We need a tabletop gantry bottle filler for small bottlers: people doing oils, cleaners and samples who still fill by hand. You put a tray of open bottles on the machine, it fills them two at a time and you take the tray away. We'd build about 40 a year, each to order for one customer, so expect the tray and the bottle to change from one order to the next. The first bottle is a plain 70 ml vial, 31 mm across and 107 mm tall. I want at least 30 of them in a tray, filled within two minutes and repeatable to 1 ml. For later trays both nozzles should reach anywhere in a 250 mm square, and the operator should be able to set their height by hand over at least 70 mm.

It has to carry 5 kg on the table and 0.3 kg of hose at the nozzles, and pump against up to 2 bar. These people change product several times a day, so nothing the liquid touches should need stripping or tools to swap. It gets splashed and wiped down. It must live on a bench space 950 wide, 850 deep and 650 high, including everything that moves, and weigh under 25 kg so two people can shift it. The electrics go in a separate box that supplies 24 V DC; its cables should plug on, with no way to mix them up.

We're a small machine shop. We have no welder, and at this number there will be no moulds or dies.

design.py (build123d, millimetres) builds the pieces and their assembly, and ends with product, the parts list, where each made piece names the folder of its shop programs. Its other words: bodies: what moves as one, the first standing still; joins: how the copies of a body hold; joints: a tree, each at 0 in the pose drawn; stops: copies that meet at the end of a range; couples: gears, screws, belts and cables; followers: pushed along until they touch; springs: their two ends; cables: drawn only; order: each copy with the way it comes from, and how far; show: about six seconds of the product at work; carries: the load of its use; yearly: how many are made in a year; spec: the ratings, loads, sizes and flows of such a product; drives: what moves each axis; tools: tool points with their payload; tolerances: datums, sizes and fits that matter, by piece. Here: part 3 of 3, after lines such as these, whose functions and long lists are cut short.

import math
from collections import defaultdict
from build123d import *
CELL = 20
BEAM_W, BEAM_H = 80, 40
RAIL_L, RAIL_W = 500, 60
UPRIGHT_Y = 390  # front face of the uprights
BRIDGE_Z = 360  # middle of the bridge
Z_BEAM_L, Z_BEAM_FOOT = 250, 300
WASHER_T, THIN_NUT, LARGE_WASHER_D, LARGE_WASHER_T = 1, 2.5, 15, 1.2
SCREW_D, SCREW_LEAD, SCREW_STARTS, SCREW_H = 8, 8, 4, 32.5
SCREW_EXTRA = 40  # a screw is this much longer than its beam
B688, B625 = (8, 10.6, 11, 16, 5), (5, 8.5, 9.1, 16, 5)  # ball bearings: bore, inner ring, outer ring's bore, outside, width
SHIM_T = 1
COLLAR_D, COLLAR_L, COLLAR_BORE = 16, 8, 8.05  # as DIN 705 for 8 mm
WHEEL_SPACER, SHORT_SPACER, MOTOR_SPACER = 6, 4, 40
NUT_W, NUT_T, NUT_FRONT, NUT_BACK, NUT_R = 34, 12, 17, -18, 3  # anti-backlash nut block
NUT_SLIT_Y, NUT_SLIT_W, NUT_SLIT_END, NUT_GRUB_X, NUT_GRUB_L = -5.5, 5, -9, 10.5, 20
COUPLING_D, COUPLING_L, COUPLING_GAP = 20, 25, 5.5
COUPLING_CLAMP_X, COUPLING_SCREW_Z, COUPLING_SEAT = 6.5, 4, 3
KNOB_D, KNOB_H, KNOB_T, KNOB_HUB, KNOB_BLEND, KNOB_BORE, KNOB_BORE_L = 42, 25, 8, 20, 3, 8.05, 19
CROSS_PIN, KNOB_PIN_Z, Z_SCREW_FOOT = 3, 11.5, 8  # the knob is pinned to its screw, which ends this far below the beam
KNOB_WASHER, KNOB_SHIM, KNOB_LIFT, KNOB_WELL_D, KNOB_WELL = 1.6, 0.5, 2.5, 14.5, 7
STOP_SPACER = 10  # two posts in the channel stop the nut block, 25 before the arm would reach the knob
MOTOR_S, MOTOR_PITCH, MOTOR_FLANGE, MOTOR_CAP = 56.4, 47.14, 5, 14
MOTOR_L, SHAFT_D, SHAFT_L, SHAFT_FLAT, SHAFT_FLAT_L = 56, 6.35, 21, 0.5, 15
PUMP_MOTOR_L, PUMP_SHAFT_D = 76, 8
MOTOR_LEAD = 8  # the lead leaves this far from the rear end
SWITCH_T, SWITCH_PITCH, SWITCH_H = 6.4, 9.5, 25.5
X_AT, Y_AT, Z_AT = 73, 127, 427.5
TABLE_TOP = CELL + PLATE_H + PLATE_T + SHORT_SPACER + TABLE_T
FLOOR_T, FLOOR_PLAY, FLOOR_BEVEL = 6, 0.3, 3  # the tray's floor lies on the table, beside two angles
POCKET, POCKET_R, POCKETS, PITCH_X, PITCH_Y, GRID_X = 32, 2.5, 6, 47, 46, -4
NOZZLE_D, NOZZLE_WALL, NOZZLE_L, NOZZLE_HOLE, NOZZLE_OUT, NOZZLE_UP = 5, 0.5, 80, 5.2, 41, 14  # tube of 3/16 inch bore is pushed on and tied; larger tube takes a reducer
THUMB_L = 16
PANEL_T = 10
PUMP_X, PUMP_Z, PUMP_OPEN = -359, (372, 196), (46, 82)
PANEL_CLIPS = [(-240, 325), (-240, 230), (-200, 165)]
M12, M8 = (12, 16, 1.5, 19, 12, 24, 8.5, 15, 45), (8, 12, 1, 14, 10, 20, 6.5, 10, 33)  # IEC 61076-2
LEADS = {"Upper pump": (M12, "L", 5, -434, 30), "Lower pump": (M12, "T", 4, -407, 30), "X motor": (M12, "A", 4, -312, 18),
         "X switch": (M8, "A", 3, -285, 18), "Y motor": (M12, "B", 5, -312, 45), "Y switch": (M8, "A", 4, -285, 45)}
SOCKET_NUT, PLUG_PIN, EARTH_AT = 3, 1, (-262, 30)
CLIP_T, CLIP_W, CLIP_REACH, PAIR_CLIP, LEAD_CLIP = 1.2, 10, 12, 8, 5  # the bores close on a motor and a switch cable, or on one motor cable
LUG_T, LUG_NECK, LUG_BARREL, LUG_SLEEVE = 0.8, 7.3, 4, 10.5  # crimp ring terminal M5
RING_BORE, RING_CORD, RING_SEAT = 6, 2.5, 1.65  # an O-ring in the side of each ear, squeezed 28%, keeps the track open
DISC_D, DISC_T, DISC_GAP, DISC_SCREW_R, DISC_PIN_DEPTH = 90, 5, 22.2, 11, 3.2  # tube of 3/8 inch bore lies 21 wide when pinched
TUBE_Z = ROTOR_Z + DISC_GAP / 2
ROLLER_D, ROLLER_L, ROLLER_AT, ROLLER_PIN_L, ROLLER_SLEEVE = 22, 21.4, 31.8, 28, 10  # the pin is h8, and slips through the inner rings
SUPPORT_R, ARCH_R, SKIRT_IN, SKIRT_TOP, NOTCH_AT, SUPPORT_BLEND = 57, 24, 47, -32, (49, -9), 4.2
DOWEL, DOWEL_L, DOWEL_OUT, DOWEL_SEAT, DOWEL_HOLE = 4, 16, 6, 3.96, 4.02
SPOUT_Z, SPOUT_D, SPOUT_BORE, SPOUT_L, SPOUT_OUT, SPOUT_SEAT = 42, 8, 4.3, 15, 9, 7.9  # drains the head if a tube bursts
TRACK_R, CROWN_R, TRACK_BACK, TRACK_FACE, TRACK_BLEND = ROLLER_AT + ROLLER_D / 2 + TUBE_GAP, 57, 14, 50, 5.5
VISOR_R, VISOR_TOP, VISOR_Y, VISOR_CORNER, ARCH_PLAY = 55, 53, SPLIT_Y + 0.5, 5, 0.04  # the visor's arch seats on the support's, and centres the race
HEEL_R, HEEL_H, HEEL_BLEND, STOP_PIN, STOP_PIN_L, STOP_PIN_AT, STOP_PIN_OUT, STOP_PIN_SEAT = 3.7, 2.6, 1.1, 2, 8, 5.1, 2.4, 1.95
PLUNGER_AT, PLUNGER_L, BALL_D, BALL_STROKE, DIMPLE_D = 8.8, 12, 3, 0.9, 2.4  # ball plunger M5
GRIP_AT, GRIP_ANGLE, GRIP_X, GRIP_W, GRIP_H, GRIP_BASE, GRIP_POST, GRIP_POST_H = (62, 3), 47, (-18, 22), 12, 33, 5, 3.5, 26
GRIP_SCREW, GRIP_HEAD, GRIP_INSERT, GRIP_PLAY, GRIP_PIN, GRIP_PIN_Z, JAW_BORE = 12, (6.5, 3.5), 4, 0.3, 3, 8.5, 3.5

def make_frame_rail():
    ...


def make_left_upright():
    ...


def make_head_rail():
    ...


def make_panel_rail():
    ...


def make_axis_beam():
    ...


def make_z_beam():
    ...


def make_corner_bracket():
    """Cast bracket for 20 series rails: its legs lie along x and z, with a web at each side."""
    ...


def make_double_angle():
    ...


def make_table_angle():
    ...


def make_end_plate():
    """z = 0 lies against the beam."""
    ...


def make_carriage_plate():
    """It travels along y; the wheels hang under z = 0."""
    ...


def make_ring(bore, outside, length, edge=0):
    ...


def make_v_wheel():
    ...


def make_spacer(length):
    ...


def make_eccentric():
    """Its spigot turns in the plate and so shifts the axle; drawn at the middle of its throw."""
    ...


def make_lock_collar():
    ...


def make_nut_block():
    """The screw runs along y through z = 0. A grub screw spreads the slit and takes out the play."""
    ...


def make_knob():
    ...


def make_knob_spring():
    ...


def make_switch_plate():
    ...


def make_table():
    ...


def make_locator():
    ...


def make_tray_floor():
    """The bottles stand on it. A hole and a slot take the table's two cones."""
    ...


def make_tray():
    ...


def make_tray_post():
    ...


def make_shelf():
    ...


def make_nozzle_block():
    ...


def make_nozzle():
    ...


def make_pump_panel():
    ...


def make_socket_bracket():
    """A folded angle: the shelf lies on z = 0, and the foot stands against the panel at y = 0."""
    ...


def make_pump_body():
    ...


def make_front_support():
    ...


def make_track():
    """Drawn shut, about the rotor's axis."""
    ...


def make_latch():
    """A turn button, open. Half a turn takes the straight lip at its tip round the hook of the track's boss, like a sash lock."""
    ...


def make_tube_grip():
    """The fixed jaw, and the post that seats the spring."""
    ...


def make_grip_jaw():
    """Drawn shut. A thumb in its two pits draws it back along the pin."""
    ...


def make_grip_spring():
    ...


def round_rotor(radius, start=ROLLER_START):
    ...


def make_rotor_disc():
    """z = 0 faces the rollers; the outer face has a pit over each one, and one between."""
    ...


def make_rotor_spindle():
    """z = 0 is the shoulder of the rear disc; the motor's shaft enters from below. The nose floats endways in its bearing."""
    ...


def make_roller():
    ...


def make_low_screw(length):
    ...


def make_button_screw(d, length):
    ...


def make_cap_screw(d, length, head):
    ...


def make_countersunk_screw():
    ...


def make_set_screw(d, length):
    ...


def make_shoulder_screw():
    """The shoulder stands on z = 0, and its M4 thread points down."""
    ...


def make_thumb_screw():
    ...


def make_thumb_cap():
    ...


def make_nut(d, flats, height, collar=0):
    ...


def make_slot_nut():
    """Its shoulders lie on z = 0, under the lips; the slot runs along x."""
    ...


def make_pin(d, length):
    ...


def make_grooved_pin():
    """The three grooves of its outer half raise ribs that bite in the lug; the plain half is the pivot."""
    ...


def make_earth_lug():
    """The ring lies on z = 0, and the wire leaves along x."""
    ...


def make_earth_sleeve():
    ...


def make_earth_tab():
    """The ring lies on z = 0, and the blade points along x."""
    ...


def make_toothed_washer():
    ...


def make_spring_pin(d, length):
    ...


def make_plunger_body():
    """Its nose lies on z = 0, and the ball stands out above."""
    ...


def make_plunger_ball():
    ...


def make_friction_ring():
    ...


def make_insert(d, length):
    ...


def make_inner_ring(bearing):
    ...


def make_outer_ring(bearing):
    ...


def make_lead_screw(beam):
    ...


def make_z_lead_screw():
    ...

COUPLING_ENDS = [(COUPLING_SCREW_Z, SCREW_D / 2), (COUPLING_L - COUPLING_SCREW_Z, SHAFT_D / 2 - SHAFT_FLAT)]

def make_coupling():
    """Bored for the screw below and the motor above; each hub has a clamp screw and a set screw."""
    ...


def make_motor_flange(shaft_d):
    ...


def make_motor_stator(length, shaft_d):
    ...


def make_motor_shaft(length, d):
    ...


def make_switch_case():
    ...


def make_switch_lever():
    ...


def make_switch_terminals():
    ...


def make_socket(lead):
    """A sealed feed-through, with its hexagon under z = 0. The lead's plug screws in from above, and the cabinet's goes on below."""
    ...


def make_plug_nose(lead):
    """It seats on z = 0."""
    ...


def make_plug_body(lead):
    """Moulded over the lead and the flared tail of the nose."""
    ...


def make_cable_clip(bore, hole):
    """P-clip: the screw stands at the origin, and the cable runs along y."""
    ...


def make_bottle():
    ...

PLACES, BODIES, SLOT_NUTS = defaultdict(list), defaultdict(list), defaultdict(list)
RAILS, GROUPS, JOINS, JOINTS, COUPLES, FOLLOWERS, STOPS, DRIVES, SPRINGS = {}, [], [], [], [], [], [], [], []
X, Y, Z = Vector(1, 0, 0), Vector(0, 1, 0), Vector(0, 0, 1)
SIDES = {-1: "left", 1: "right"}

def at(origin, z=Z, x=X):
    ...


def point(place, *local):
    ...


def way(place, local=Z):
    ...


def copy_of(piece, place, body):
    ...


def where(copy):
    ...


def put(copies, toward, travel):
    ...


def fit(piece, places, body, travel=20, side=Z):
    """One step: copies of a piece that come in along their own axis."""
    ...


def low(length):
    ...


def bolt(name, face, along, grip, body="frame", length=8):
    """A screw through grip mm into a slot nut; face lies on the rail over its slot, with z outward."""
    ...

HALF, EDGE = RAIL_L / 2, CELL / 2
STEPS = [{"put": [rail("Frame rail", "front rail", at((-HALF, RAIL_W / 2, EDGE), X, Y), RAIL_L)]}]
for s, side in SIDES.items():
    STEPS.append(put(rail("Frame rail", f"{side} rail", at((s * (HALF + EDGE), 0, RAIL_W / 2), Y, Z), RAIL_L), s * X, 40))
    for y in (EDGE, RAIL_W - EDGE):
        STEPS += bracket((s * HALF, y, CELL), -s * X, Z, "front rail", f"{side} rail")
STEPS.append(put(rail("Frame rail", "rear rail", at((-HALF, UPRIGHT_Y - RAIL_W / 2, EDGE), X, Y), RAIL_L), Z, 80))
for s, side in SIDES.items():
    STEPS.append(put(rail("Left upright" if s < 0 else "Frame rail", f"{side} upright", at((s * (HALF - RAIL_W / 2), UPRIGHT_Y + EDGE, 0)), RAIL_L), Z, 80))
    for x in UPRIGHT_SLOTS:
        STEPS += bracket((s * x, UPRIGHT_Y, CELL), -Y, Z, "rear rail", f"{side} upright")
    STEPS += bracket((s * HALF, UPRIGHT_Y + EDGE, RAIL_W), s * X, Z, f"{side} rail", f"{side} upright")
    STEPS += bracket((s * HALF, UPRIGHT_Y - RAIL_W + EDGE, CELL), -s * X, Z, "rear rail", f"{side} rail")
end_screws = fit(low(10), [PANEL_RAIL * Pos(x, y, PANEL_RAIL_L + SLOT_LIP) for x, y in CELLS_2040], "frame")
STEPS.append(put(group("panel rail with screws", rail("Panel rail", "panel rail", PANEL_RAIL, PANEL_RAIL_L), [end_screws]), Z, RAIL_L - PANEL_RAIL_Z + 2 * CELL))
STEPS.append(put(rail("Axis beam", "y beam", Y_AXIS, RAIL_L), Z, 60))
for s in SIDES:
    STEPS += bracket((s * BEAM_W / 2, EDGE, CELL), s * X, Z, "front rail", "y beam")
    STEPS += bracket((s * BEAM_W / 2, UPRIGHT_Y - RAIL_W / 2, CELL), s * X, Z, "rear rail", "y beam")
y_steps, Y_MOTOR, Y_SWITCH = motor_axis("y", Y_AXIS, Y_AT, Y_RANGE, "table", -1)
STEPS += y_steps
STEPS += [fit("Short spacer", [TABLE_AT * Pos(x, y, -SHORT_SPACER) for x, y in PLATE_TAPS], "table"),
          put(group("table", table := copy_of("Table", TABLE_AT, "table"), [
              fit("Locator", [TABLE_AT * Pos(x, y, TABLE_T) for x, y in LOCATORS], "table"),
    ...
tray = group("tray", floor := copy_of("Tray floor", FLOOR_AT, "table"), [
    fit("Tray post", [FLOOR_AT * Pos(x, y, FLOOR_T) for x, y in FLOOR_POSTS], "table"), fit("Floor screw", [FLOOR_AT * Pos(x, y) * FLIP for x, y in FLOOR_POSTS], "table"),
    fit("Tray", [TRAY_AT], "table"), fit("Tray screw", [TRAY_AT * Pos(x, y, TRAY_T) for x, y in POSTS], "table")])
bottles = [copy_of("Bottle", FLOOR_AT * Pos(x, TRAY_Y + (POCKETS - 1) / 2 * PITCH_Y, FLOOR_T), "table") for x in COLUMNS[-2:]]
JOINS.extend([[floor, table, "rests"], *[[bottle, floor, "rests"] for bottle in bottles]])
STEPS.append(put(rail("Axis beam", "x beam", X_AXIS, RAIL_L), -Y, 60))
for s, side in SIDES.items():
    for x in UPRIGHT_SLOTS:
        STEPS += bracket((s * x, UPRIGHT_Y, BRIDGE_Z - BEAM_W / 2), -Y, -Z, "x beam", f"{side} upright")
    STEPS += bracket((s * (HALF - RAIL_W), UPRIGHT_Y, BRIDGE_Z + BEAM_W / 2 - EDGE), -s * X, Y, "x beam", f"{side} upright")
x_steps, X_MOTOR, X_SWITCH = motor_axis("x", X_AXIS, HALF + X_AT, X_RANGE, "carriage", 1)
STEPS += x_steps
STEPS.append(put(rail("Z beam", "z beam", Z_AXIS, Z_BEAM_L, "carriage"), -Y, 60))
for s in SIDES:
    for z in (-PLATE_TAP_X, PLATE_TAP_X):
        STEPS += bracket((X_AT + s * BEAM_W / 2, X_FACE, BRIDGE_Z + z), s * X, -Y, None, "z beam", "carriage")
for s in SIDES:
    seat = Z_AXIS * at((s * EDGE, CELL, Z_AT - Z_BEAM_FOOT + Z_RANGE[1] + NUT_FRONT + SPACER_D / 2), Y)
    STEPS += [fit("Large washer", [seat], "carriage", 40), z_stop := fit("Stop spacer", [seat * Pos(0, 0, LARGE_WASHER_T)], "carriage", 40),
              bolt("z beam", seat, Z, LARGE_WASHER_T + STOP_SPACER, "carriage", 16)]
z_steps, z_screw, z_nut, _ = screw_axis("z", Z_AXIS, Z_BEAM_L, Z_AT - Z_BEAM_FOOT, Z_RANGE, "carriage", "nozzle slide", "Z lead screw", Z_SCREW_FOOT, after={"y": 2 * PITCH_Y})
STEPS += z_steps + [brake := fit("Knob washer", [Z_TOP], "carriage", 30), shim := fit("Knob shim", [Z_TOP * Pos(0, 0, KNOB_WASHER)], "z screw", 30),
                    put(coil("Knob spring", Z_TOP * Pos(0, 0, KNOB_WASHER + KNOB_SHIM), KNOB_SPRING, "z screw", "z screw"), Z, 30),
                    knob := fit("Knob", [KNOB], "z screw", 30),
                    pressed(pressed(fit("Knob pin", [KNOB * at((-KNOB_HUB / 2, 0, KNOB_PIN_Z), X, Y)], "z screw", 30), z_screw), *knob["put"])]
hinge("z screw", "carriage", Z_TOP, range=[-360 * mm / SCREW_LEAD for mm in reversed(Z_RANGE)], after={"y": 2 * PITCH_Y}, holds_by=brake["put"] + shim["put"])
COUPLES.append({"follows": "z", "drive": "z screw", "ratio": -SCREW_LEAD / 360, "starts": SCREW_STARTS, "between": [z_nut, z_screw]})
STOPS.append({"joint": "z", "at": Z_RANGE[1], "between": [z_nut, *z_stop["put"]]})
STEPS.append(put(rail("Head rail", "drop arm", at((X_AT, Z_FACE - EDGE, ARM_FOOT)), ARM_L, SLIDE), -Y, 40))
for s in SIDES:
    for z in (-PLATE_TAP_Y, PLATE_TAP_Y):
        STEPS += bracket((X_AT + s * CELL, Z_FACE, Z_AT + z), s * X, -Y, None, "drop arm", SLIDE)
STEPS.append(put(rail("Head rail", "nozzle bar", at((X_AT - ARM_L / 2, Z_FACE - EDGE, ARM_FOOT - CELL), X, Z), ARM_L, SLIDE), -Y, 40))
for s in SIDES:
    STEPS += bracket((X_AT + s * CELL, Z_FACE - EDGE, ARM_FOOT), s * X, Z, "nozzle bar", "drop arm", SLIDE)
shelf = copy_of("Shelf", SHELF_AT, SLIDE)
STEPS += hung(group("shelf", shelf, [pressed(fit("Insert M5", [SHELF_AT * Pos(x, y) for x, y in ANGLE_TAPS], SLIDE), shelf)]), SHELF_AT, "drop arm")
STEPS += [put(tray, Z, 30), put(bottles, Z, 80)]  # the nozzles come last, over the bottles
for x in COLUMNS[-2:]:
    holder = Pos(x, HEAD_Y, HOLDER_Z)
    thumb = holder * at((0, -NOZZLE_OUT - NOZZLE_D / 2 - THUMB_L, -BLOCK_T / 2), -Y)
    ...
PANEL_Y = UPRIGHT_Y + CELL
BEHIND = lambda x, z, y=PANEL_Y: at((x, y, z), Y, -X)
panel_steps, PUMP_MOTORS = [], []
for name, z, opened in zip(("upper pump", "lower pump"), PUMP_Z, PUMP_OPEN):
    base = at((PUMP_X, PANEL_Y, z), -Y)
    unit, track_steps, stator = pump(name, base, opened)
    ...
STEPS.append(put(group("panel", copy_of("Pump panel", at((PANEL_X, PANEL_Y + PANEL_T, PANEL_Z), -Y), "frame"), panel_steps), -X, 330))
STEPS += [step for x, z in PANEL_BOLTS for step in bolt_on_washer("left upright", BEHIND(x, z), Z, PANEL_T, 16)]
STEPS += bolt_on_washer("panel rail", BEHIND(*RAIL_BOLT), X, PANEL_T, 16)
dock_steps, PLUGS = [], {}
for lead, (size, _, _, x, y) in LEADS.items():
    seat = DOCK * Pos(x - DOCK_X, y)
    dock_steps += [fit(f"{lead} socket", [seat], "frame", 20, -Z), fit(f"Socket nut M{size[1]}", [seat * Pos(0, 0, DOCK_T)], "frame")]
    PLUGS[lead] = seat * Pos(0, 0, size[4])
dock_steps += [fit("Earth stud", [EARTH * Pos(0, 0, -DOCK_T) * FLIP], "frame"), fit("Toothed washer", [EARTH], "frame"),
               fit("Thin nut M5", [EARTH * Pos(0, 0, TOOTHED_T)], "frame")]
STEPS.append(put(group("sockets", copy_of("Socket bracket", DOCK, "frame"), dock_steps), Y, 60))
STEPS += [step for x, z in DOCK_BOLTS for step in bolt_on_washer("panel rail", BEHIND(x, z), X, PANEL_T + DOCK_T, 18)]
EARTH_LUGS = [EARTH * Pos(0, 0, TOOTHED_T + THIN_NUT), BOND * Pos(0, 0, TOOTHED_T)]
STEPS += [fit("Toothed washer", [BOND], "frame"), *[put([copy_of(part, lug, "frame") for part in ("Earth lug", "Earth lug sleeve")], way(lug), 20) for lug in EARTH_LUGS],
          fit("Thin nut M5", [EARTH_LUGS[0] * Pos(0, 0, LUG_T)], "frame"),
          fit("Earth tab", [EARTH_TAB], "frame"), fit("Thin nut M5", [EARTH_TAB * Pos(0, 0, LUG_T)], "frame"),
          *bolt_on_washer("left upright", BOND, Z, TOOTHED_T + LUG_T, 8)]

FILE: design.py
def clip(name, face, along, under=0):
    """A clip that opens round a motor and a switch cable. Gives the middle of its bore."""
    STEPS.extend([fit("Cable clip", [face * Pos(0, 0, under)], "frame"), bolt(name, face, along, under + 2 * CLIP_T, length=8 + under)])
    return Vector(point(face, CLIP_REACH, 0, under + PAIR_CLIP / 2 + CLIP_T))


BRIDGE_CLIPS = [clip("x beam", at((x, UPRIGHT_Y, BRIDGE_Z + EDGE), Y, -Z), X) for x in (120, 0, -120)]
*SIDE_CLIPS, RISING_CLIP = [clip("left upright", BEHIND(x, z), Z, PANEL_T) for x, z in PANEL_CLIPS]
BEAM_CLIP = clip("y beam", at((-BEAM_W / 2, RAIL_L - 50, CELL + EDGE), -X, -Z), Y)
BASE_CLIPS = [clip("rear rail", at((x, UPRIGHT_Y, EDGE), Y, Z), X) for x in (-90, -150)]
STEPS += [put([copy_of(f"{lead} {part}", place, "frame") for part in ("plug", "plug nose")], Z, 15) for lead, place in PLUGS.items()]

RAIL_GROUPS = [{"group": name, "steps": [{"put": [copy]}, put(SLOT_NUTS[name], along, length + 10)]} for name, (copy, along, length) in RAILS.items()]


def copies(piece, shape):
    return [place * shape for place in PLACES[piece]]


if __name__ == "__main__":
    assembly = Compound(children=[
        *copies("Frame rail", make_frame_rail()),  # Frame rail
        *copies("Left upright", make_left_upright()),  # Left upright
        *copies("Axis beam", make_axis_beam()),  # Axis beam
        *copies("Z beam", make_z_beam()),  # Z beam
        *copies("Head rail", make_head_rail()),  # Head rail
        *copies("Panel rail", make_panel_rail()),  # Panel rail
        *copies("Corner bracket", make_corner_bracket()),  # Corner bracket
        *copies("Double angle", make_double_angle()),  # Double angle
        *copies("Table angle", make_table_angle()),  # Table angle
        *copies("End plate", make_end_plate()),  # End plate
        *copies("Carriage plate", make_carriage_plate()),  # Carriage plate
        *copies("V wheel", make_v_wheel()),  # V wheel
        *copies("Wheel spacer", make_spacer(WHEEL_SPACER)),  # Wheel spacer
        *copies("Short spacer", make_spacer(SHORT_SPACER)),  # Short spacer
        *copies("Motor spacer", make_spacer(MOTOR_SPACER)),  # Motor spacer
        *copies("Stop spacer", make_spacer(STOP_SPACER)),  # Stop spacer
        *copies("Eccentric", make_eccentric()),  # Eccentric
        *copies("Lock collar", make_lock_collar()),  # Lock collar
        *copies("Nut block", make_nut_block()),  # Nut block
        *copies("Knob", make_knob()),  # Knob
        *copies("Knob spring", make_knob_spring()),  # Knob spring
        *copies("Switch plate", make_switch_plate()),  # Switch plate
        *copies("Table", make_table()),  # Table
        *copies("Locator", make_locator()),  # Locator
        *copies("Tray floor", make_tray_floor()),  # Tray floor
        *copies("Tray", make_tray()),  # Tray
        *copies("Tray post", make_tray_post()),  # Tray post
        *copies("Shelf", make_shelf()),  # Shelf
        *copies("Nozzle block", make_nozzle_block()),  # Nozzle block
        *copies("Nozzle", make_nozzle()),  # Nozzle
        *copies("Pump panel", make_pump_panel()),  # Pump panel
        *copies("Socket bracket", make_socket_bracket()),  # Socket bracket
        *copies("Pump body", make_pump_body()),  # Pump body
        *copies("Front support", make_front_support()),  # Front support
        *copies("Track", make_track()),  # Track
        *copies("Latch", make_latch()),  # Latch
        *copies("Tube grip", make_tube_grip()),  # Tube grip
        *copies("Grip jaw", make_grip_jaw()),  # Grip jaw
        *copies("Grip spring", make_grip_spring()),  # Grip spring
        *copies("Rotor disc", make_rotor_disc()),  # Rotor disc
        *copies("Rotor spindle", make_rotor_spindle()),  # Rotor spindle
        *copies("Roller", make_roller()),  # Roller
        *copies("Lead screw", make_lead_screw(RAIL_L)),  # Lead screw
        *copies("Z lead screw", make_z_lead_screw()),  # Z lead screw
        *copies("Coupling", make_coupling()),  # Coupling
        *copies("Motor flange", make_motor_flange(SHAFT_D)),  # Motor flange
        *copies("Motor stator", make_motor_stator(MOTOR_L, SHAFT_D)),  # Motor stator
        *copies("Motor shaft", make_motor_shaft(MOTOR_L, SHAFT_D)),  # Motor shaft
        *copies("Pump motor flange", make_motor_flange(PUMP_SHAFT_D)),  # Pump motor flange
        *copies("Pump motor stator", make_motor_stator(PUMP_MOTOR_L, PUMP_SHAFT_D)),  # Pump motor stator
        *copies("Pump motor shaft", make_motor_shaft(PUMP_MOTOR_L, PUMP_SHAFT_D)),  # Pump motor shaft
        *copies("Bearing 625 inner ring", make_inner_ring(B625)),  # Bearing 625 inner ring
        *copies("Bearing 625 outer ring", make_outer_ring(B625)),  # Bearing 625 outer ring
        *copies("Bearing 688 inner ring", make_inner_ring(B688)),  # Bearing 688 inner ring
        *copies("Bearing 688 outer ring", make_outer_ring(B688)),  # Bearing 688 outer ring
        *copies("Axle shim", make_ring(5.05, 8, SHIM_T)),  # Axle shim
        *copies("Screw shim", make_ring(8.05, 10, SHIM_T)),  # Screw shim
        *copies("Knob shim", make_ring(8.05, 14, KNOB_SHIM)),  # Knob shim
        *copies("Roller sleeve", make_ring(5.1, 8, ROLLER_SLEEVE)),  # Roller sleeve
        *copies("Drain spout", make_ring(SPOUT_BORE, SPOUT_D, SPOUT_L)),  # Drain spout
        *copies("Home switch case", make_switch_case()),  # Home switch case
        *copies("Home switch lever", make_switch_lever()),  # Home switch lever
        *copies("Home switch terminals", make_switch_terminals()),  # Home switch terminals
        *copies("Upper pump socket", make_socket("Upper pump")),  # Upper pump socket
        *copies("Upper pump plug", make_plug_body("Upper pump")),  # Upper pump plug
        *copies("Upper pump plug nose", make_plug_nose("Upper pump")),  # Upper pump plug nose
        *copies("Lower pump socket", make_socket("Lower pump")),  # Lower pump socket
        *copies("Lower pump plug", make_plug_body("Lower pump")),  # Lower pump plug
        *copies("Lower pump plug nose", make_plug_nose("Lower pump")),  # Lower pump plug nose
        *copies("X motor socket", make_socket("X motor")),  # X motor socket
        *copies("X motor plug", make_plug_body("X motor")),  # X motor plug
        *copies("X motor plug nose", make_plug_nose("X motor")),  # X motor plug nose
        *copies("Y motor socket", make_socket("Y motor")),  # Y motor socket
        *copies("Y motor plug", make_plug_body("Y motor")),  # Y motor plug
        *copies("Y motor plug nose", make_plug_nose("Y motor")),  # Y motor plug nose
        *copies("X switch socket", make_socket("X switch")),  # X switch socket
        *copies("X switch plug", make_plug_body("X switch")),  # X switch plug
        *copies("X switch plug nose", make_plug_nose("X switch")),  # X switch plug nose
        *copies("Y switch socket", make_socket("Y switch")),  # Y switch socket
        *copies("Y switch plug", make_plug_body("Y switch")),  # Y switch plug
        *copies("Y switch plug nose", make_plug_nose("Y switch")),  # Y switch plug nose
        *copies("Socket nut M16", make_nut(M12[1], M12[3], SOCKET_NUT)),  # Socket nut M16
        *copies("Socket nut M12", make_nut(M8[1], M8[3], SOCKET_NUT)),  # Socket nut M12
        *copies("Cable clip", make_cable_clip(PAIR_CLIP, 5.3)),  # Cable clip
        *copies("Lead clip", make_cable_clip(LEAD_CLIP, 4.4)),  # Lead clip
        *copies("Slot nut", make_slot_nut()),  # Slot nut
        *copies("Low screw M5x8", make_low_screw(8)),  # Low screw M5x8
        *copies("Low screw M5x10", make_low_screw(10)),  # Low screw M5x10
        *copies("Low screw M5x16", make_low_screw(16)),  # Low screw M5x16
        *copies("Low screw M5x18", make_low_screw(18)),  # Low screw M5x18
        *copies("Table screw", make_low_screw(16)),  # Table screw
        *copies("Low screw M5x20", make_low_screw(20)),  # Low screw M5x20
        *copies("Low screw M5x25", make_low_screw(25)),  # Low screw M5x25
        *copies("Low screw M5x30", make_low_screw(30)),  # Low screw M5x30
        *copies("Low screw M5x55", make_low_screw(55)),  # Low screw M5x55
        *copies("Bright screw M5x8", make_button_screw(5, 8)),  # Bright screw M5x8
        *copies("Earth stud", make_button_screw(5, 16)),  # Earth stud
        *copies("Pump bolt", make_button_screw(4, 25)),  # Pump bolt
        *copies("Latch screw, thread lock", make_shoulder_screw()),  # Latch screw, thread lock
        *copies("Tray screw", make_button_screw(3, 12)),  # Tray screw
        *copies("Grip screw", make_button_screw(3, 12)),  # Grip screw
        *copies("Floor screw", make_countersunk_screw()),  # Floor screw
        *copies("Disc screw, thread lock", make_countersunk_screw()),  # Disc screw, thread lock
        *copies("Clamp screw", make_cap_screw(2.5, 8, 4.5)),  # Clamp screw
        *copies("Switch screw", make_cap_screw(2, 10, 3.8)),  # Switch screw
        *copies("Support screw", make_cap_screw(4, 20, 7)),  # Support screw
        *copies("Collar screw, thread lock", make_set_screw(4, 4)),  # Collar screw, thread lock
        *copies("Coupling screw, thread lock", make_set_screw(4, 6)),  # Coupling screw, thread lock
        *copies("Rotor screw, thread lock", make_set_screw(4, 10)),  # Rotor screw, thread lock
        *copies("Backlash screw", make_set_screw(5, NUT_GRUB_L)),  # Backlash screw
        *copies("Washer M5", make_ring(5.3, 10, WASHER_T)),  # Washer M5
        *copies("Large washer", make_ring(5.3, LARGE_WASHER_D, LARGE_WASHER_T)),  # Large washer
        *copies("Toothed washer", make_toothed_washer()),  # Toothed washer
        *copies("Earth lug", make_earth_lug()),  # Earth lug
        *copies("Earth lug sleeve", make_earth_sleeve()),  # Earth lug sleeve
        *copies("Earth tab", make_earth_tab()),  # Earth tab
        *copies("Thumb screw", make_thumb_screw()),  # Thumb screw
        *copies("Thumb screw cap", make_thumb_cap()),  # Thumb screw cap
        *copies("Lock nut M5", make_nut(5, 8, 4.7, 1.5)),  # Lock nut M5
        *copies("Lock nut M4", make_nut(4, 7, 3.2, 1.8)),  # Lock nut M4
        *copies("Thin nut M5", make_nut(5, 8, THIN_NUT)),  # Thin nut M5
        *copies("Insert M5", make_insert(5, 6)),  # Insert M5
        *copies("Insert M4", make_insert(4, 8)),  # Insert M4
        *copies("Insert M3", make_insert(3, 4)),  # Insert M3
        *copies("Ball plunger, thread lock", make_plunger_body()),  # Ball plunger, thread lock
        *copies("Plunger ball", make_plunger_ball()),  # Plunger ball
        *copies("Friction ring", make_friction_ring()),  # Friction ring
        *copies("Knob washer", make_ring(8.4, 16, KNOB_WASHER)),  # Knob washer
        *copies("Roller pin", make_pin(B625[0], ROLLER_PIN_L)),  # Roller pin
        *copies("Hinge pin", make_grooved_pin()),  # Hinge pin
        *copies("Support dowel", make_pin(DOWEL, DOWEL_L)),  # Support dowel
        *copies("Stop pin", make_pin(STOP_PIN, STOP_PIN_L)),  # Stop pin
        *copies("Grip pin", make_spring_pin(GRIP_PIN, GRIP_X[1] - GRIP_X[0])),  # Grip pin
        *copies("Knob pin", make_spring_pin(CROSS_PIN, KNOB_HUB)),  # Knob pin
        *copies("Bottle", make_bottle()),  # Bottle
    ])


# ======================================================================== product

def made(name, material, finish):
    return {name: {"folder": name.lower().replace(" ", "_"), "material": material, "finish": finish}}


def bought(name, material, finish, grams, *threads, **more):
    return {"bought": name, "material": material, "finish": finish, "grams": grams, **({"threads": list(threads)} if threads else {}), **more}


def thread(male, d, pitch, start, end):
    return {"male": male, "d": d, "pitch": pitch, "from": list(start), "to": list(end)}


def lead_screw(beam, ends=""):
    length = beam + SCREW_EXTRA
    return bought(f"lead screw Tr8x8, 4 starts, {length} long, rolled{ends}", "stainless steel 304", "stainless steel", round(0.31 * length),
                  thread(True, SCREW_D, SCREW_LEAD / SCREW_STARTS, (0, 0, 0), (0, 0, length)))


def connector(lead, size, coding, pins, *_):
    d, neck, pitch, _, above, _, nose, _, _ = size
    kind = f"M{d} {coding}-coded, {pins} pins, IP67, {RATINGS[d, coding]}"
    return {f"{lead} socket": bought(f"bulkhead feed-through {kind}", "brass, nickel plated", "nickel", round(0.012 * d ** 3), thread(True, neck, pitch, (0, 0, 0), (0, 0, above)),
                                     thread(False, d, 1, (0, 0, above), (0, 0, above - nose - 1))),
            f"{lead} plug": bought(f"moulded cable plug {kind}", "TPU", "black plastic", round(0.0025 * d ** 3, 1)),
            f"{lead} plug nose": bought(f"moulded cable plug {kind}", "brass, nickel plated", "nickel", round(0.005 * d ** 3, 1), thread(True, d, 1, (0, 0, 0), (0, 0, -nose)))}

EXTRUDED, BAR, SHEET, ACETAL = "aluminium 6063-T6", "aluminium 6061-T6", "aluminium 5052-H32", "acetal (POM)"
STAINLESS, SPRING_WIRE = "stainless steel 303", "stainless steel 304"
SILVER, BLACK, RED, GREY = "aluminium", "black anodised", "#d2302c plastic", "#7d878c plastic"
STEPPER = "NEMA stepper motor 23, 56 x 56, D shaft 6.35, 1.26 N m, 2.8 A"
PUMP_STEPPER = "NEMA stepper motor 23, 56 x 76, D shaft 8, 1.9 N m, 2.8 A"
PLUNGER = "ball plunger M5 x 12, slot, steel, 6 to 12 N"
RATINGS = {(12, "L"): "63 V, 16 A", (12, "T"): "63 V, 12 A", (12, "A"): "250 V, 4 A", (12, "B"): "60 V, 4 A", (8, "A"): "30 V, 3 A"}
SWITCH = "sealed lever limit microswitch 20 x 10 x 6.4, IP67, 0.1 A, solder tags"
RING_TERMINAL = "crimp ring terminal M5, blue, 1.5-2.5 mm2"
THUMB = "thumb screw M4 x 16 with red knurled cap"

PIECES = {
    **made("Frame rail", EXTRUDED, SILVER), **made("Left upright", EXTRUDED, SILVER), **made("Axis beam", EXTRUDED, SILVER), **made("Z beam", EXTRUDED, SILVER),
    **made("Head rail", EXTRUDED, SILVER), **made("Panel rail", EXTRUDED, SILVER),
    **made("Double angle", EXTRUDED, SILVER), **made("Table angle", EXTRUDED, SILVER),
    **made("End plate", BAR, BLACK), **made("Carriage plate", BAR, BLACK), **made("Switch plate", SHEET, BLACK),
    **made("Knob", ACETAL, "black plastic"), **made("Knob spring", SPRING_WIRE, "stainless steel"),
    **made("Table", "PVC", "#565c61 plastic"), **made("Locator", STAINLESS, "stainless steel"),
    **made("Tray floor", "PVC", "#565c61 plastic"), **made("Tray", "PVC", GREY), **made("Tray post", STAINLESS, "stainless steel"),
    **made("Shelf", "PVC", "#45484c plastic"), **made("Nozzle block", BAR, SILVER), **made("Nozzle", "stainless steel 316", "stainless steel"),
    **made("Pump panel", "PVC", "#626a70 plastic"), **made("Socket bracket", SHEET, SILVER),
    **made("Pump body", ACETAL, "black plastic"), **made("Front support", ACETAL, RED), **made("Track", ACETAL, RED), **made("Latch", ACETAL, "black plastic"),
    **made("Tube grip", "PA12", RED), **made("Grip jaw", "PA12", RED), **made("Grip spring", SPRING_WIRE, "stainless steel"),
    **made("Rotor disc", ACETAL, "white plastic"), **made("Rotor spindle", BAR, SILVER), **made("Roller", ACETAL, "white plastic"),
    "V wheel": bought("solid V wheel 24 x 10.2 for V-slot rail, for two bearings 625", "PC", "#e6e8ea plastic", 2.6),
    "Eccentric": bought("eccentric spacer 6 mm for V wheels, M5", STAINLESS, "stainless steel", 3.5),
    "Nut block": bought("anti-backlash nut block Tr8x8, 4 starts", ACETAL, "black plastic", 14, thread(False, SCREW_D, SCREW_LEAD / SCREW_STARTS, (0, NUT_FRONT, 0), (0, NUT_BACK, 0)),
                        thread(False, 5, 0.8, (NUT_GRUB_X, NUT_BACK, 0), (NUT_GRUB_X, NUT_SLIT_Y - NUT_SLIT_W / 2, 0))),
    "Lock collar": bought("shaft collar DIN 705 A 8, stainless", STAINLESS, "stainless steel", 9, thread(False, 4, 0.7, (0, COLLAR_D / 2, COLLAR_L / 2), (0, SCREW_D / 2, COLLAR_L / 2))),
    **{f"{name} spacer": bought(f"aluminium round spacer M5 x {n}, plain, outside 10", BAR, SILVER, round(0.155 * n, 1))
       for name, n in {"Wheel": WHEEL_SPACER, "Short": SHORT_SPACER, "Motor": MOTOR_SPACER, "Stop": STOP_SPACER}.items()},
    "Roller sleeve": bought("bearing spacer 5 x 8 x 10", BAR, SILVER, 0.8),
    "Drain spout": bought("round spacer M4 x 15, bore 4.3, outside 8, nylon", "pa6", "black plastic", 0.6),
    "Corner bracket": bought("cast corner bracket 20 x 20 for profile 20, slot 6", "aluminium A380", SILVER, 6.5),
    "Lead screw": lead_screw(RAIL_L),
    "Z lead screw": lead_screw(Z_BEAM_L, ", one end cross-drilled 3"),
    "Coupling": bought("flexible shaft coupling 20 x 25, bores 6.35 and 8, clamp type", BAR, SILVER, 16,
                       *[thread(False, 4, 0.7, (0, COUPLING_D / 2, z), (0, r, z)) for z, r in COUPLING_ENDS],
                       *[thread(False, 2.5, 0.45, (COUPLING_CLAMP_X, 0.4, z), (COUPLING_CLAMP_X, 7, z)) for z, _ in COUPLING_ENDS]),
    "Motor flange": bought(STEPPER, "die-cast aluminium", SILVER, 45),
    "Motor stator": bought(STEPPER, "laminated steel", "black paint", 637),
    "Motor shaft": bought(STEPPER, STAINLESS, "ground steel", 18),
    "Pump motor flange": bought(PUMP_STEPPER, "die-cast aluminium", SILVER, 45),
    "Pump motor stator": bought(PUMP_STEPPER, "laminated steel", "black paint", 968),
    "Pump motor shaft": bought(PUMP_STEPPER, STAINLESS, "ground steel", 37),
    **{f"Bearing {size} {ring} ring": {"bought": f"BEARING {size}"} for size in (625, 688) for ring in ("inner", "outer")},
    "Axle shim": bought("precision shim 5 x 8 x 1", "stainless steel 304", "stainless steel", 0.2),
    "Screw shim": bought("precision shim 8 x 10 x 1", "stainless steel 304", "stainless steel", 0.2),
    "Knob shim": bought("shim ring DIN 988 8 x 14 x 0.5", "stainless steel 304", "stainless steel", 0.4),
    "Home switch case": bought(SWITCH, "pbt", "black plastic", 1.3),
    "Home switch lever": bought(SWITCH, "stainless steel 301", "stainless steel", 0.15),
    "Home switch terminals": bought(SWITCH, "brass", "silver-plated", 0.28),
    **{name: piece for lead, kind in LEADS.items() for name, piece in connector(lead, *kind).items()},
    **{f"Socket nut M{d}": bought(f"panel nut M{d} x {pitch}", "brass, nickel plated", "nickel", round(0.15 * d, 1), thread(False, d, pitch, (0, 0, 0), (0, 0, SOCKET_NUT)))
       for _, d, pitch, *_ in (M12, M8)},
    "Cable clip": bought("nylon P-clip 8 mm, 10 wide, M5, black", "pa6", "black plastic", 0.75, flexible=True),
    "Lead clip": bought("nylon P-clip 5 mm, 10 wide, M4, black", "pa6", "black plastic", 0.6, flexible=True),
    "Slot nut": bought("hammer nut for profile 20, slot 6, M5, steel", "mild steel", "zinc steel", 1.0, thread(False, 5, 0.8, (0, 0, 1.3), (0, 0, -3.1))),
    **{low(n): bought(f"low-head socket screw M5x{n}, A2", "stainless steel 304", "stainless steel", round(0.7 + 0.13 * n, 1), thread(True, 5, 0.8, (0, 0, 0), (0, 0, -n)))
       for n in (8, 10, 16, 18, 20, 25, 30, 55)},
    "Table screw": bought("low-head socket screw M5x16, A2", "stainless steel 304", "stainless steel", 2.8, thread(True, 5, 0.8, (0, 0, 0), (0, 0, -16))),
    "Latch screw, thread lock": bought("shoulder screw 5 x 6, M4, A2", "stainless steel 304", "stainless steel", 3.4, thread(True, 4, 0.7, (0, 0, -2), (0, 0, -8))),
    "Large washer": bought("large washer DIN 9021 M5, 15 x 1.2, A2", "stainless steel 304", "stainless steel", 1.5),
    "Toothed washer": bought("toothed lock washer DIN 6797 A 5.3, A2", "stainless steel 304", "stainless steel", 0.25),
    "Earth lug": bought(RING_TERMINAL, "copper, tinned", "tin", 0.76),
    "Earth lug sleeve": bought(RING_TERMINAL, "pvc", "blue plastic", 0.09),
    "Earth tab": bought("screw-on flat tab 6.3 x 0.8, straight, for M5, tinned", "brass", "tin", 0.7),
    **{name: {"bought": size, "finish": "stainless steel"} for name, size in {
        "Bright screw M5x8": "ISO7380 M5x8", "Earth stud": "ISO7380 M5x16", "Pump bolt": "ISO7380 M4x25", "Tray screw": "ISO7380 M3x12", "Grip screw": "ISO7380 M3x12",
        "Disc screw, thread lock": "ISO10642 M3x12", "Floor screw": "ISO10642 M3x12", "Support screw": "ISO4762 M4x20", "Washer M5": "ISO7089 M5",
        "Lock nut M5": "ISO7040 M5", "Lock nut M4": "ISO10511 M4", "Thin nut M5": "ISO4035 M5"}.items()},
    **{name: {"bought": size, "finish": "stainless steel"} for name, size in {  # A2 as well
        "Clamp screw": "ISO4762 M2.5x8", "Switch screw": "ISO4762 M2x10", "Collar screw, thread lock": "ISO4026 M4x4", "Coupling screw, thread lock": "ISO4026 M4x6",
        "Rotor screw, thread lock": "ISO4026 M4x10", "Backlash screw": f"ISO4026 M5x{NUT_GRUB_L}"}.items()},
    "Ball plunger, thread lock": bought(PLUNGER, "mild steel", "blackened steel", 1.4, thread(True, 5, 0.8, (0, 0, -PLUNGER_L), (0, 0, 0))),
    "Plunger ball": bought(PLUNGER, "hardened steel", "hardened steel", 0.11),
    "Thumb screw": bought(THUMB, "stainless steel 304", "stainless steel", 2.6, thread(True, 4, 0.7, (0, 0, 0), (0, 0, -THUMB_L))),
    "Thumb screw cap": bought(THUMB, ACETAL, RED, 0.7),
    "Insert M5": {"bought": "INSERT M5x6"},
    "Insert M4": {"bought": "INSERT M4x8"},
    "Insert M3": {"bought": "INSERT M3x4"},
    "Friction ring": {"bought": f"ORING {RING_BORE}x{RING_CORD}", "material": "rubber EPDM"},
    "Knob washer": {"bought": "NYLON M8", "finish": "black plastic"},
    "Roller pin": {"bought": f"ISO2338 5x{ROLLER_PIN_L}"},
    "Support dowel": {"bought": f"ISO2338 {DOWEL}x{DOWEL_L}"},
    "Stop pin": {"bought": f"ISO2338 {STOP_PIN}x{STOP_PIN_L}"},
    "Hinge pin": bought("grooved pin ISO 8741 4 x 36, A2", "stainless steel 304", "stainless steel", 3.5),
    "Grip pin": bought("slotted spring pin ISO 8752 3 x 40, stainless", "stainless spring steel 301", "stainless steel", 1.3, flexible=True),
    "Knob pin": bought("slotted spring pin ISO 8752 3 x 20, heavy duty, 6.32 kN", "spring steel", "oiled spring steel", 0.66, flexible=True),
    "Bottle": bought("vial 31 x 107, 70 ml", "PP", "#cfd8e2 plastic", 10, prop=True),
}


def cable(d, finish, *through):
    return {"d": d, "finish": finish, "through": [["frame", [round(v, 2) for v in Vector(p)], list(Vector(heading).normalized())] for p, heading in through]}


def from_motor(stator, length=MOTOR_L):
    return point(stator, 0, -MOTOR_S / 2 - 3, MOTOR_LEAD - length), way(stator, -Y)


def from_switch(case):
    return point(case, 0.8, -9.3, SWITCH_T / 2), way(case, -Y)


def at_lug(lug, heading):
    return point(lug, LUG_NECK + LUG_SLEEVE, 0, LUG_BARREL / 2), way(lug, heading)


def to_plug(lead):
    size = LEADS[lead][0]
    return point(PLUGS[lead], 0, 0, size[8] - size[6]), -Z


def over_bridge(shift):
    """Behind the right upright, through the bridge's clips and down the back of the panel."""
    z = BRIDGE_CLIPS[0].Z + shift
    return [((HALF, PANEL_Y + 5, z), -X), ((HALF - RAIL_W, PANEL_Y + 5, z), -X), *[(c + shift * Z, -X) for c in BRIDGE_CLIPS],
            ((RAIL_W - HALF, SIDE_CLIPS[0].Y, z), -X), *[(c - shift * X, -Z) for c in SIDE_CLIPS]]


def along_base(shift):
    """Through the clips of the Y beam and the rear rail, and up behind the left upright."""
    return [(BEAM_CLIP + shift * Z, -Y), *[(c + shift * Z, -X) for c in BASE_CLIPS], ((RAIL_W - HALF + shift, PANEL_Y + 14, 30 + shift), (-1, 0.2, 0.6)),
            (RISING_CLIP + shift * X - 80 * Z, Z), (RISING_CLIP + shift * X, Z)]


# The control cabinet stands apart
# Its six cables plug on the undersides of the sockets, and it holds:
#   110 V AC, fused 5 A -> 24 V DC supply, 350 W (14.6 A) -> latching stop button and contactor -> four step-and-direction drivers, 4 A peak
#   24 V DC, 0.5 A -> controller, with two home inputs of 10 mA
# M12 L, 16 A: upper pump's stepper, 2.8 A a phase <- driver P1, cable 4 x 0.75 mm2
# M12 T, 12 A: lower pump's stepper, 2.8 A a phase <- driver P2, cable 4 x 0.75 mm2
# M12 A, 4 A: X stepper, 2.8 A a phase <- driver X, cable 4 x 0.75 mm2
# M12 B, 4 A: Y stepper, 2.8 A a phase <- driver Y, cable 4 x 0.75 mm2
# M8, 3 pins: X home switch, normally closed -> input X, cable 2 x 0.25 mm2
# M8, 4 pins: Y home switch, normally closed -> input Y, cable 2 x 0.25 mm2
# The cabinet's earth lead has a latching receptacle 6.3 x 0.8 for the tab on the socket bracket's stud, and a strap of 1.5 mm2 goes from there to the frame.
# There is no brake, encoder or fan, and no cable flexes.
# Motors and switches come to the assembly with their leads and plugs on; the clips open round the leads.
MOTOR_CABLE, SWITCH_CABLE, EARTH_WIRE = (5, "grey plastic"), (3, "black rubber"), (3, "green plastic")
MOTOR_SHIFT, SWITCH_SHIFT = (PAIR_CLIP - MOTOR_CABLE[0]) / 2, (SWITCH_CABLE[0] - PAIR_CLIP) / 2  # side by side in a clip
CABLES = [
    cable(*SWITCH_CABLE, from_switch(Y_SWITCH), ((52, 494, 30), -Z), ((30, 488, 15), -X), ((-25, 484, 15), (-1, -0.3, 0)),
          *along_base(SWITCH_SHIFT), ((-250, 455, 196), (-1, 0.6, 0)), to_plug("Y switch")),
    cable(*MOTOR_CABLE, from_motor(Y_MOTOR), ((-8, 583, 5), (-0.45, -1, -0.15)), ((-38, 520, 14), (-0.3, -1, 0.1)), *along_base(MOTOR_SHIFT), ((-262, 462, 214), (-1, 0.5, 0)), to_plug("Y motor")),
    cable(*MOTOR_CABLE, from_motor(X_MOTOR), ((325, PANEL_Y + 5, 358), -X), *over_bridge(MOTOR_SHIFT), ((-285, 436, 186), (-1, 0.1, -0.6)), to_plug("X motor")),
    cable(*SWITCH_CABLE, from_switch(X_SWITCH), ((264, 356, 405), (1, -0.6, -0.3)), ((286, 330, 368), (0.5, -0.2, -1)), ((298, 345, 345), Y), ((292, 396, 346), (-0.4, 1, 0.1)),
          *over_bridge(SWITCH_SHIFT), ((-268, 434, 172), (-0.7, 0.2, -1)), to_plug("X switch")),
    cable(*MOTOR_CABLE, from_motor(PUMP_MOTORS[1], PUMP_MOTOR_L), ((-414, 468, 178), (0, -0.5, -1)), to_plug("Lower pump")),
    cable(*MOTOR_CABLE, from_motor(PUMP_MOTORS[0], PUMP_MOTOR_L), ((-436, 455, 335), (-0.3, -0.6, -1)), (point(PUMP_CLIP, CLIP_REACH, 0, LEAD_CLIP / 2 + CLIP_T), -Z),
          ((-452, 442, 205), (0, 0.3, -1)), to_plug("Upper pump")),
    cable(*EARTH_WIRE, at_lug(EARTH_LUGS[0], X), ((-231, 432, 88), (0, -1, -0.7)), at_lug(EARTH_LUGS[1], -X)),
]

TRACKS_SHUT = {f"{name} pump track": -opened for name, opened in zip(("upper", "lower"), PUMP_OPEN)}
LATCHES_SHUT = {f"{name} pump {side} latch": 180 for name in ("upper", "lower") for side in SIDES.values()}


def dose(n):
    return {"move": {"upper pump rotor": -720 * n, "lower pump rotor": -720 * n}, "seconds": 0.5}


SHOW = [{"move": TRACKS_SHUT, "seconds": 0.6}, {"move": {**LATCHES_SHUT, "z screw": 720}, "seconds": 0.6}, dose(1), {"move": {"z screw": 0}, "seconds": 0.4},
        {"move": {"x": -2 * PITCH_X}, "seconds": 0.7}, dose(2), {"move": {"x": -4 * PITCH_X}, "seconds": 0.7}, dose(3),
        {"move": {"x": 0, "y": (POCKETS - 1) * PITCH_Y}, "seconds": 1.8}, dose(4)]

product = {
    "name": "Tabletop gantry bottle filling machine",
    "yearly": 40,
    "pieces": PIECES,
    "bodies": dict(BODIES),
    "joins": JOINS,
    "joints": JOINTS,
    "couples": COUPLES,
    "followers": FOLLOWERS,
    "stops": STOPS,
    "springs": SPRINGS,
    "drives": DRIVES,
    "tools": [{"on": "Nozzle-1", "at": point(where("Nozzle-1")), "payload_kg": 0.3}, {"on": floor, "at": [0, Y_AT, TABLE_TOP + FLOOR_T], "payload_kg": 5}],
    "order": RAIL_GROUPS + GROUPS + STEPS,
    "cables": CABLES,
    "show": SHOW,
    "carries": [{"on": [floor], "newtons": 50}],
    "tolerances": {  # the sizes that set the squeeze of the tube
        "Track": {"features": [{"at": [0, TRACK_R, TUBE_Z], "size": [-0.05, 0.05], "position": 0.06}, {"at": [0, ARCH_R + ARCH_PLAY, TRACK_FACE], "size": "H9"}]},
        "Front support": {"features": [{"at": [0, ARCH_R, TRACK_FACE], "size": "h9", "position": 0.06}]},
        "Rotor disc": {"features": [{"at": [x, y, DISC_PIN_DEPTH / 2], "position": 0.06} for x, y in round_rotor(ROLLER_AT)]},
        "Roller": {"features": [{"at": [ROLLER_D / 2, 0, 0], "size": "h9"}]},
    },
    "spec": {
        "size": [858, 684, 589],
        "grams": 17000,
        "volts": 24,
        "watts": 120,
        "flows": [{"of": "water", "bar": 2, "in": point(where(f"Nozzle-{n}"), 0, 0, NOZZLE_L - 1), "out": point(where(f"Nozzle-{n}"), 0, 0, 1), "bore": 3.5} for n in (1, 2)],
    },
}
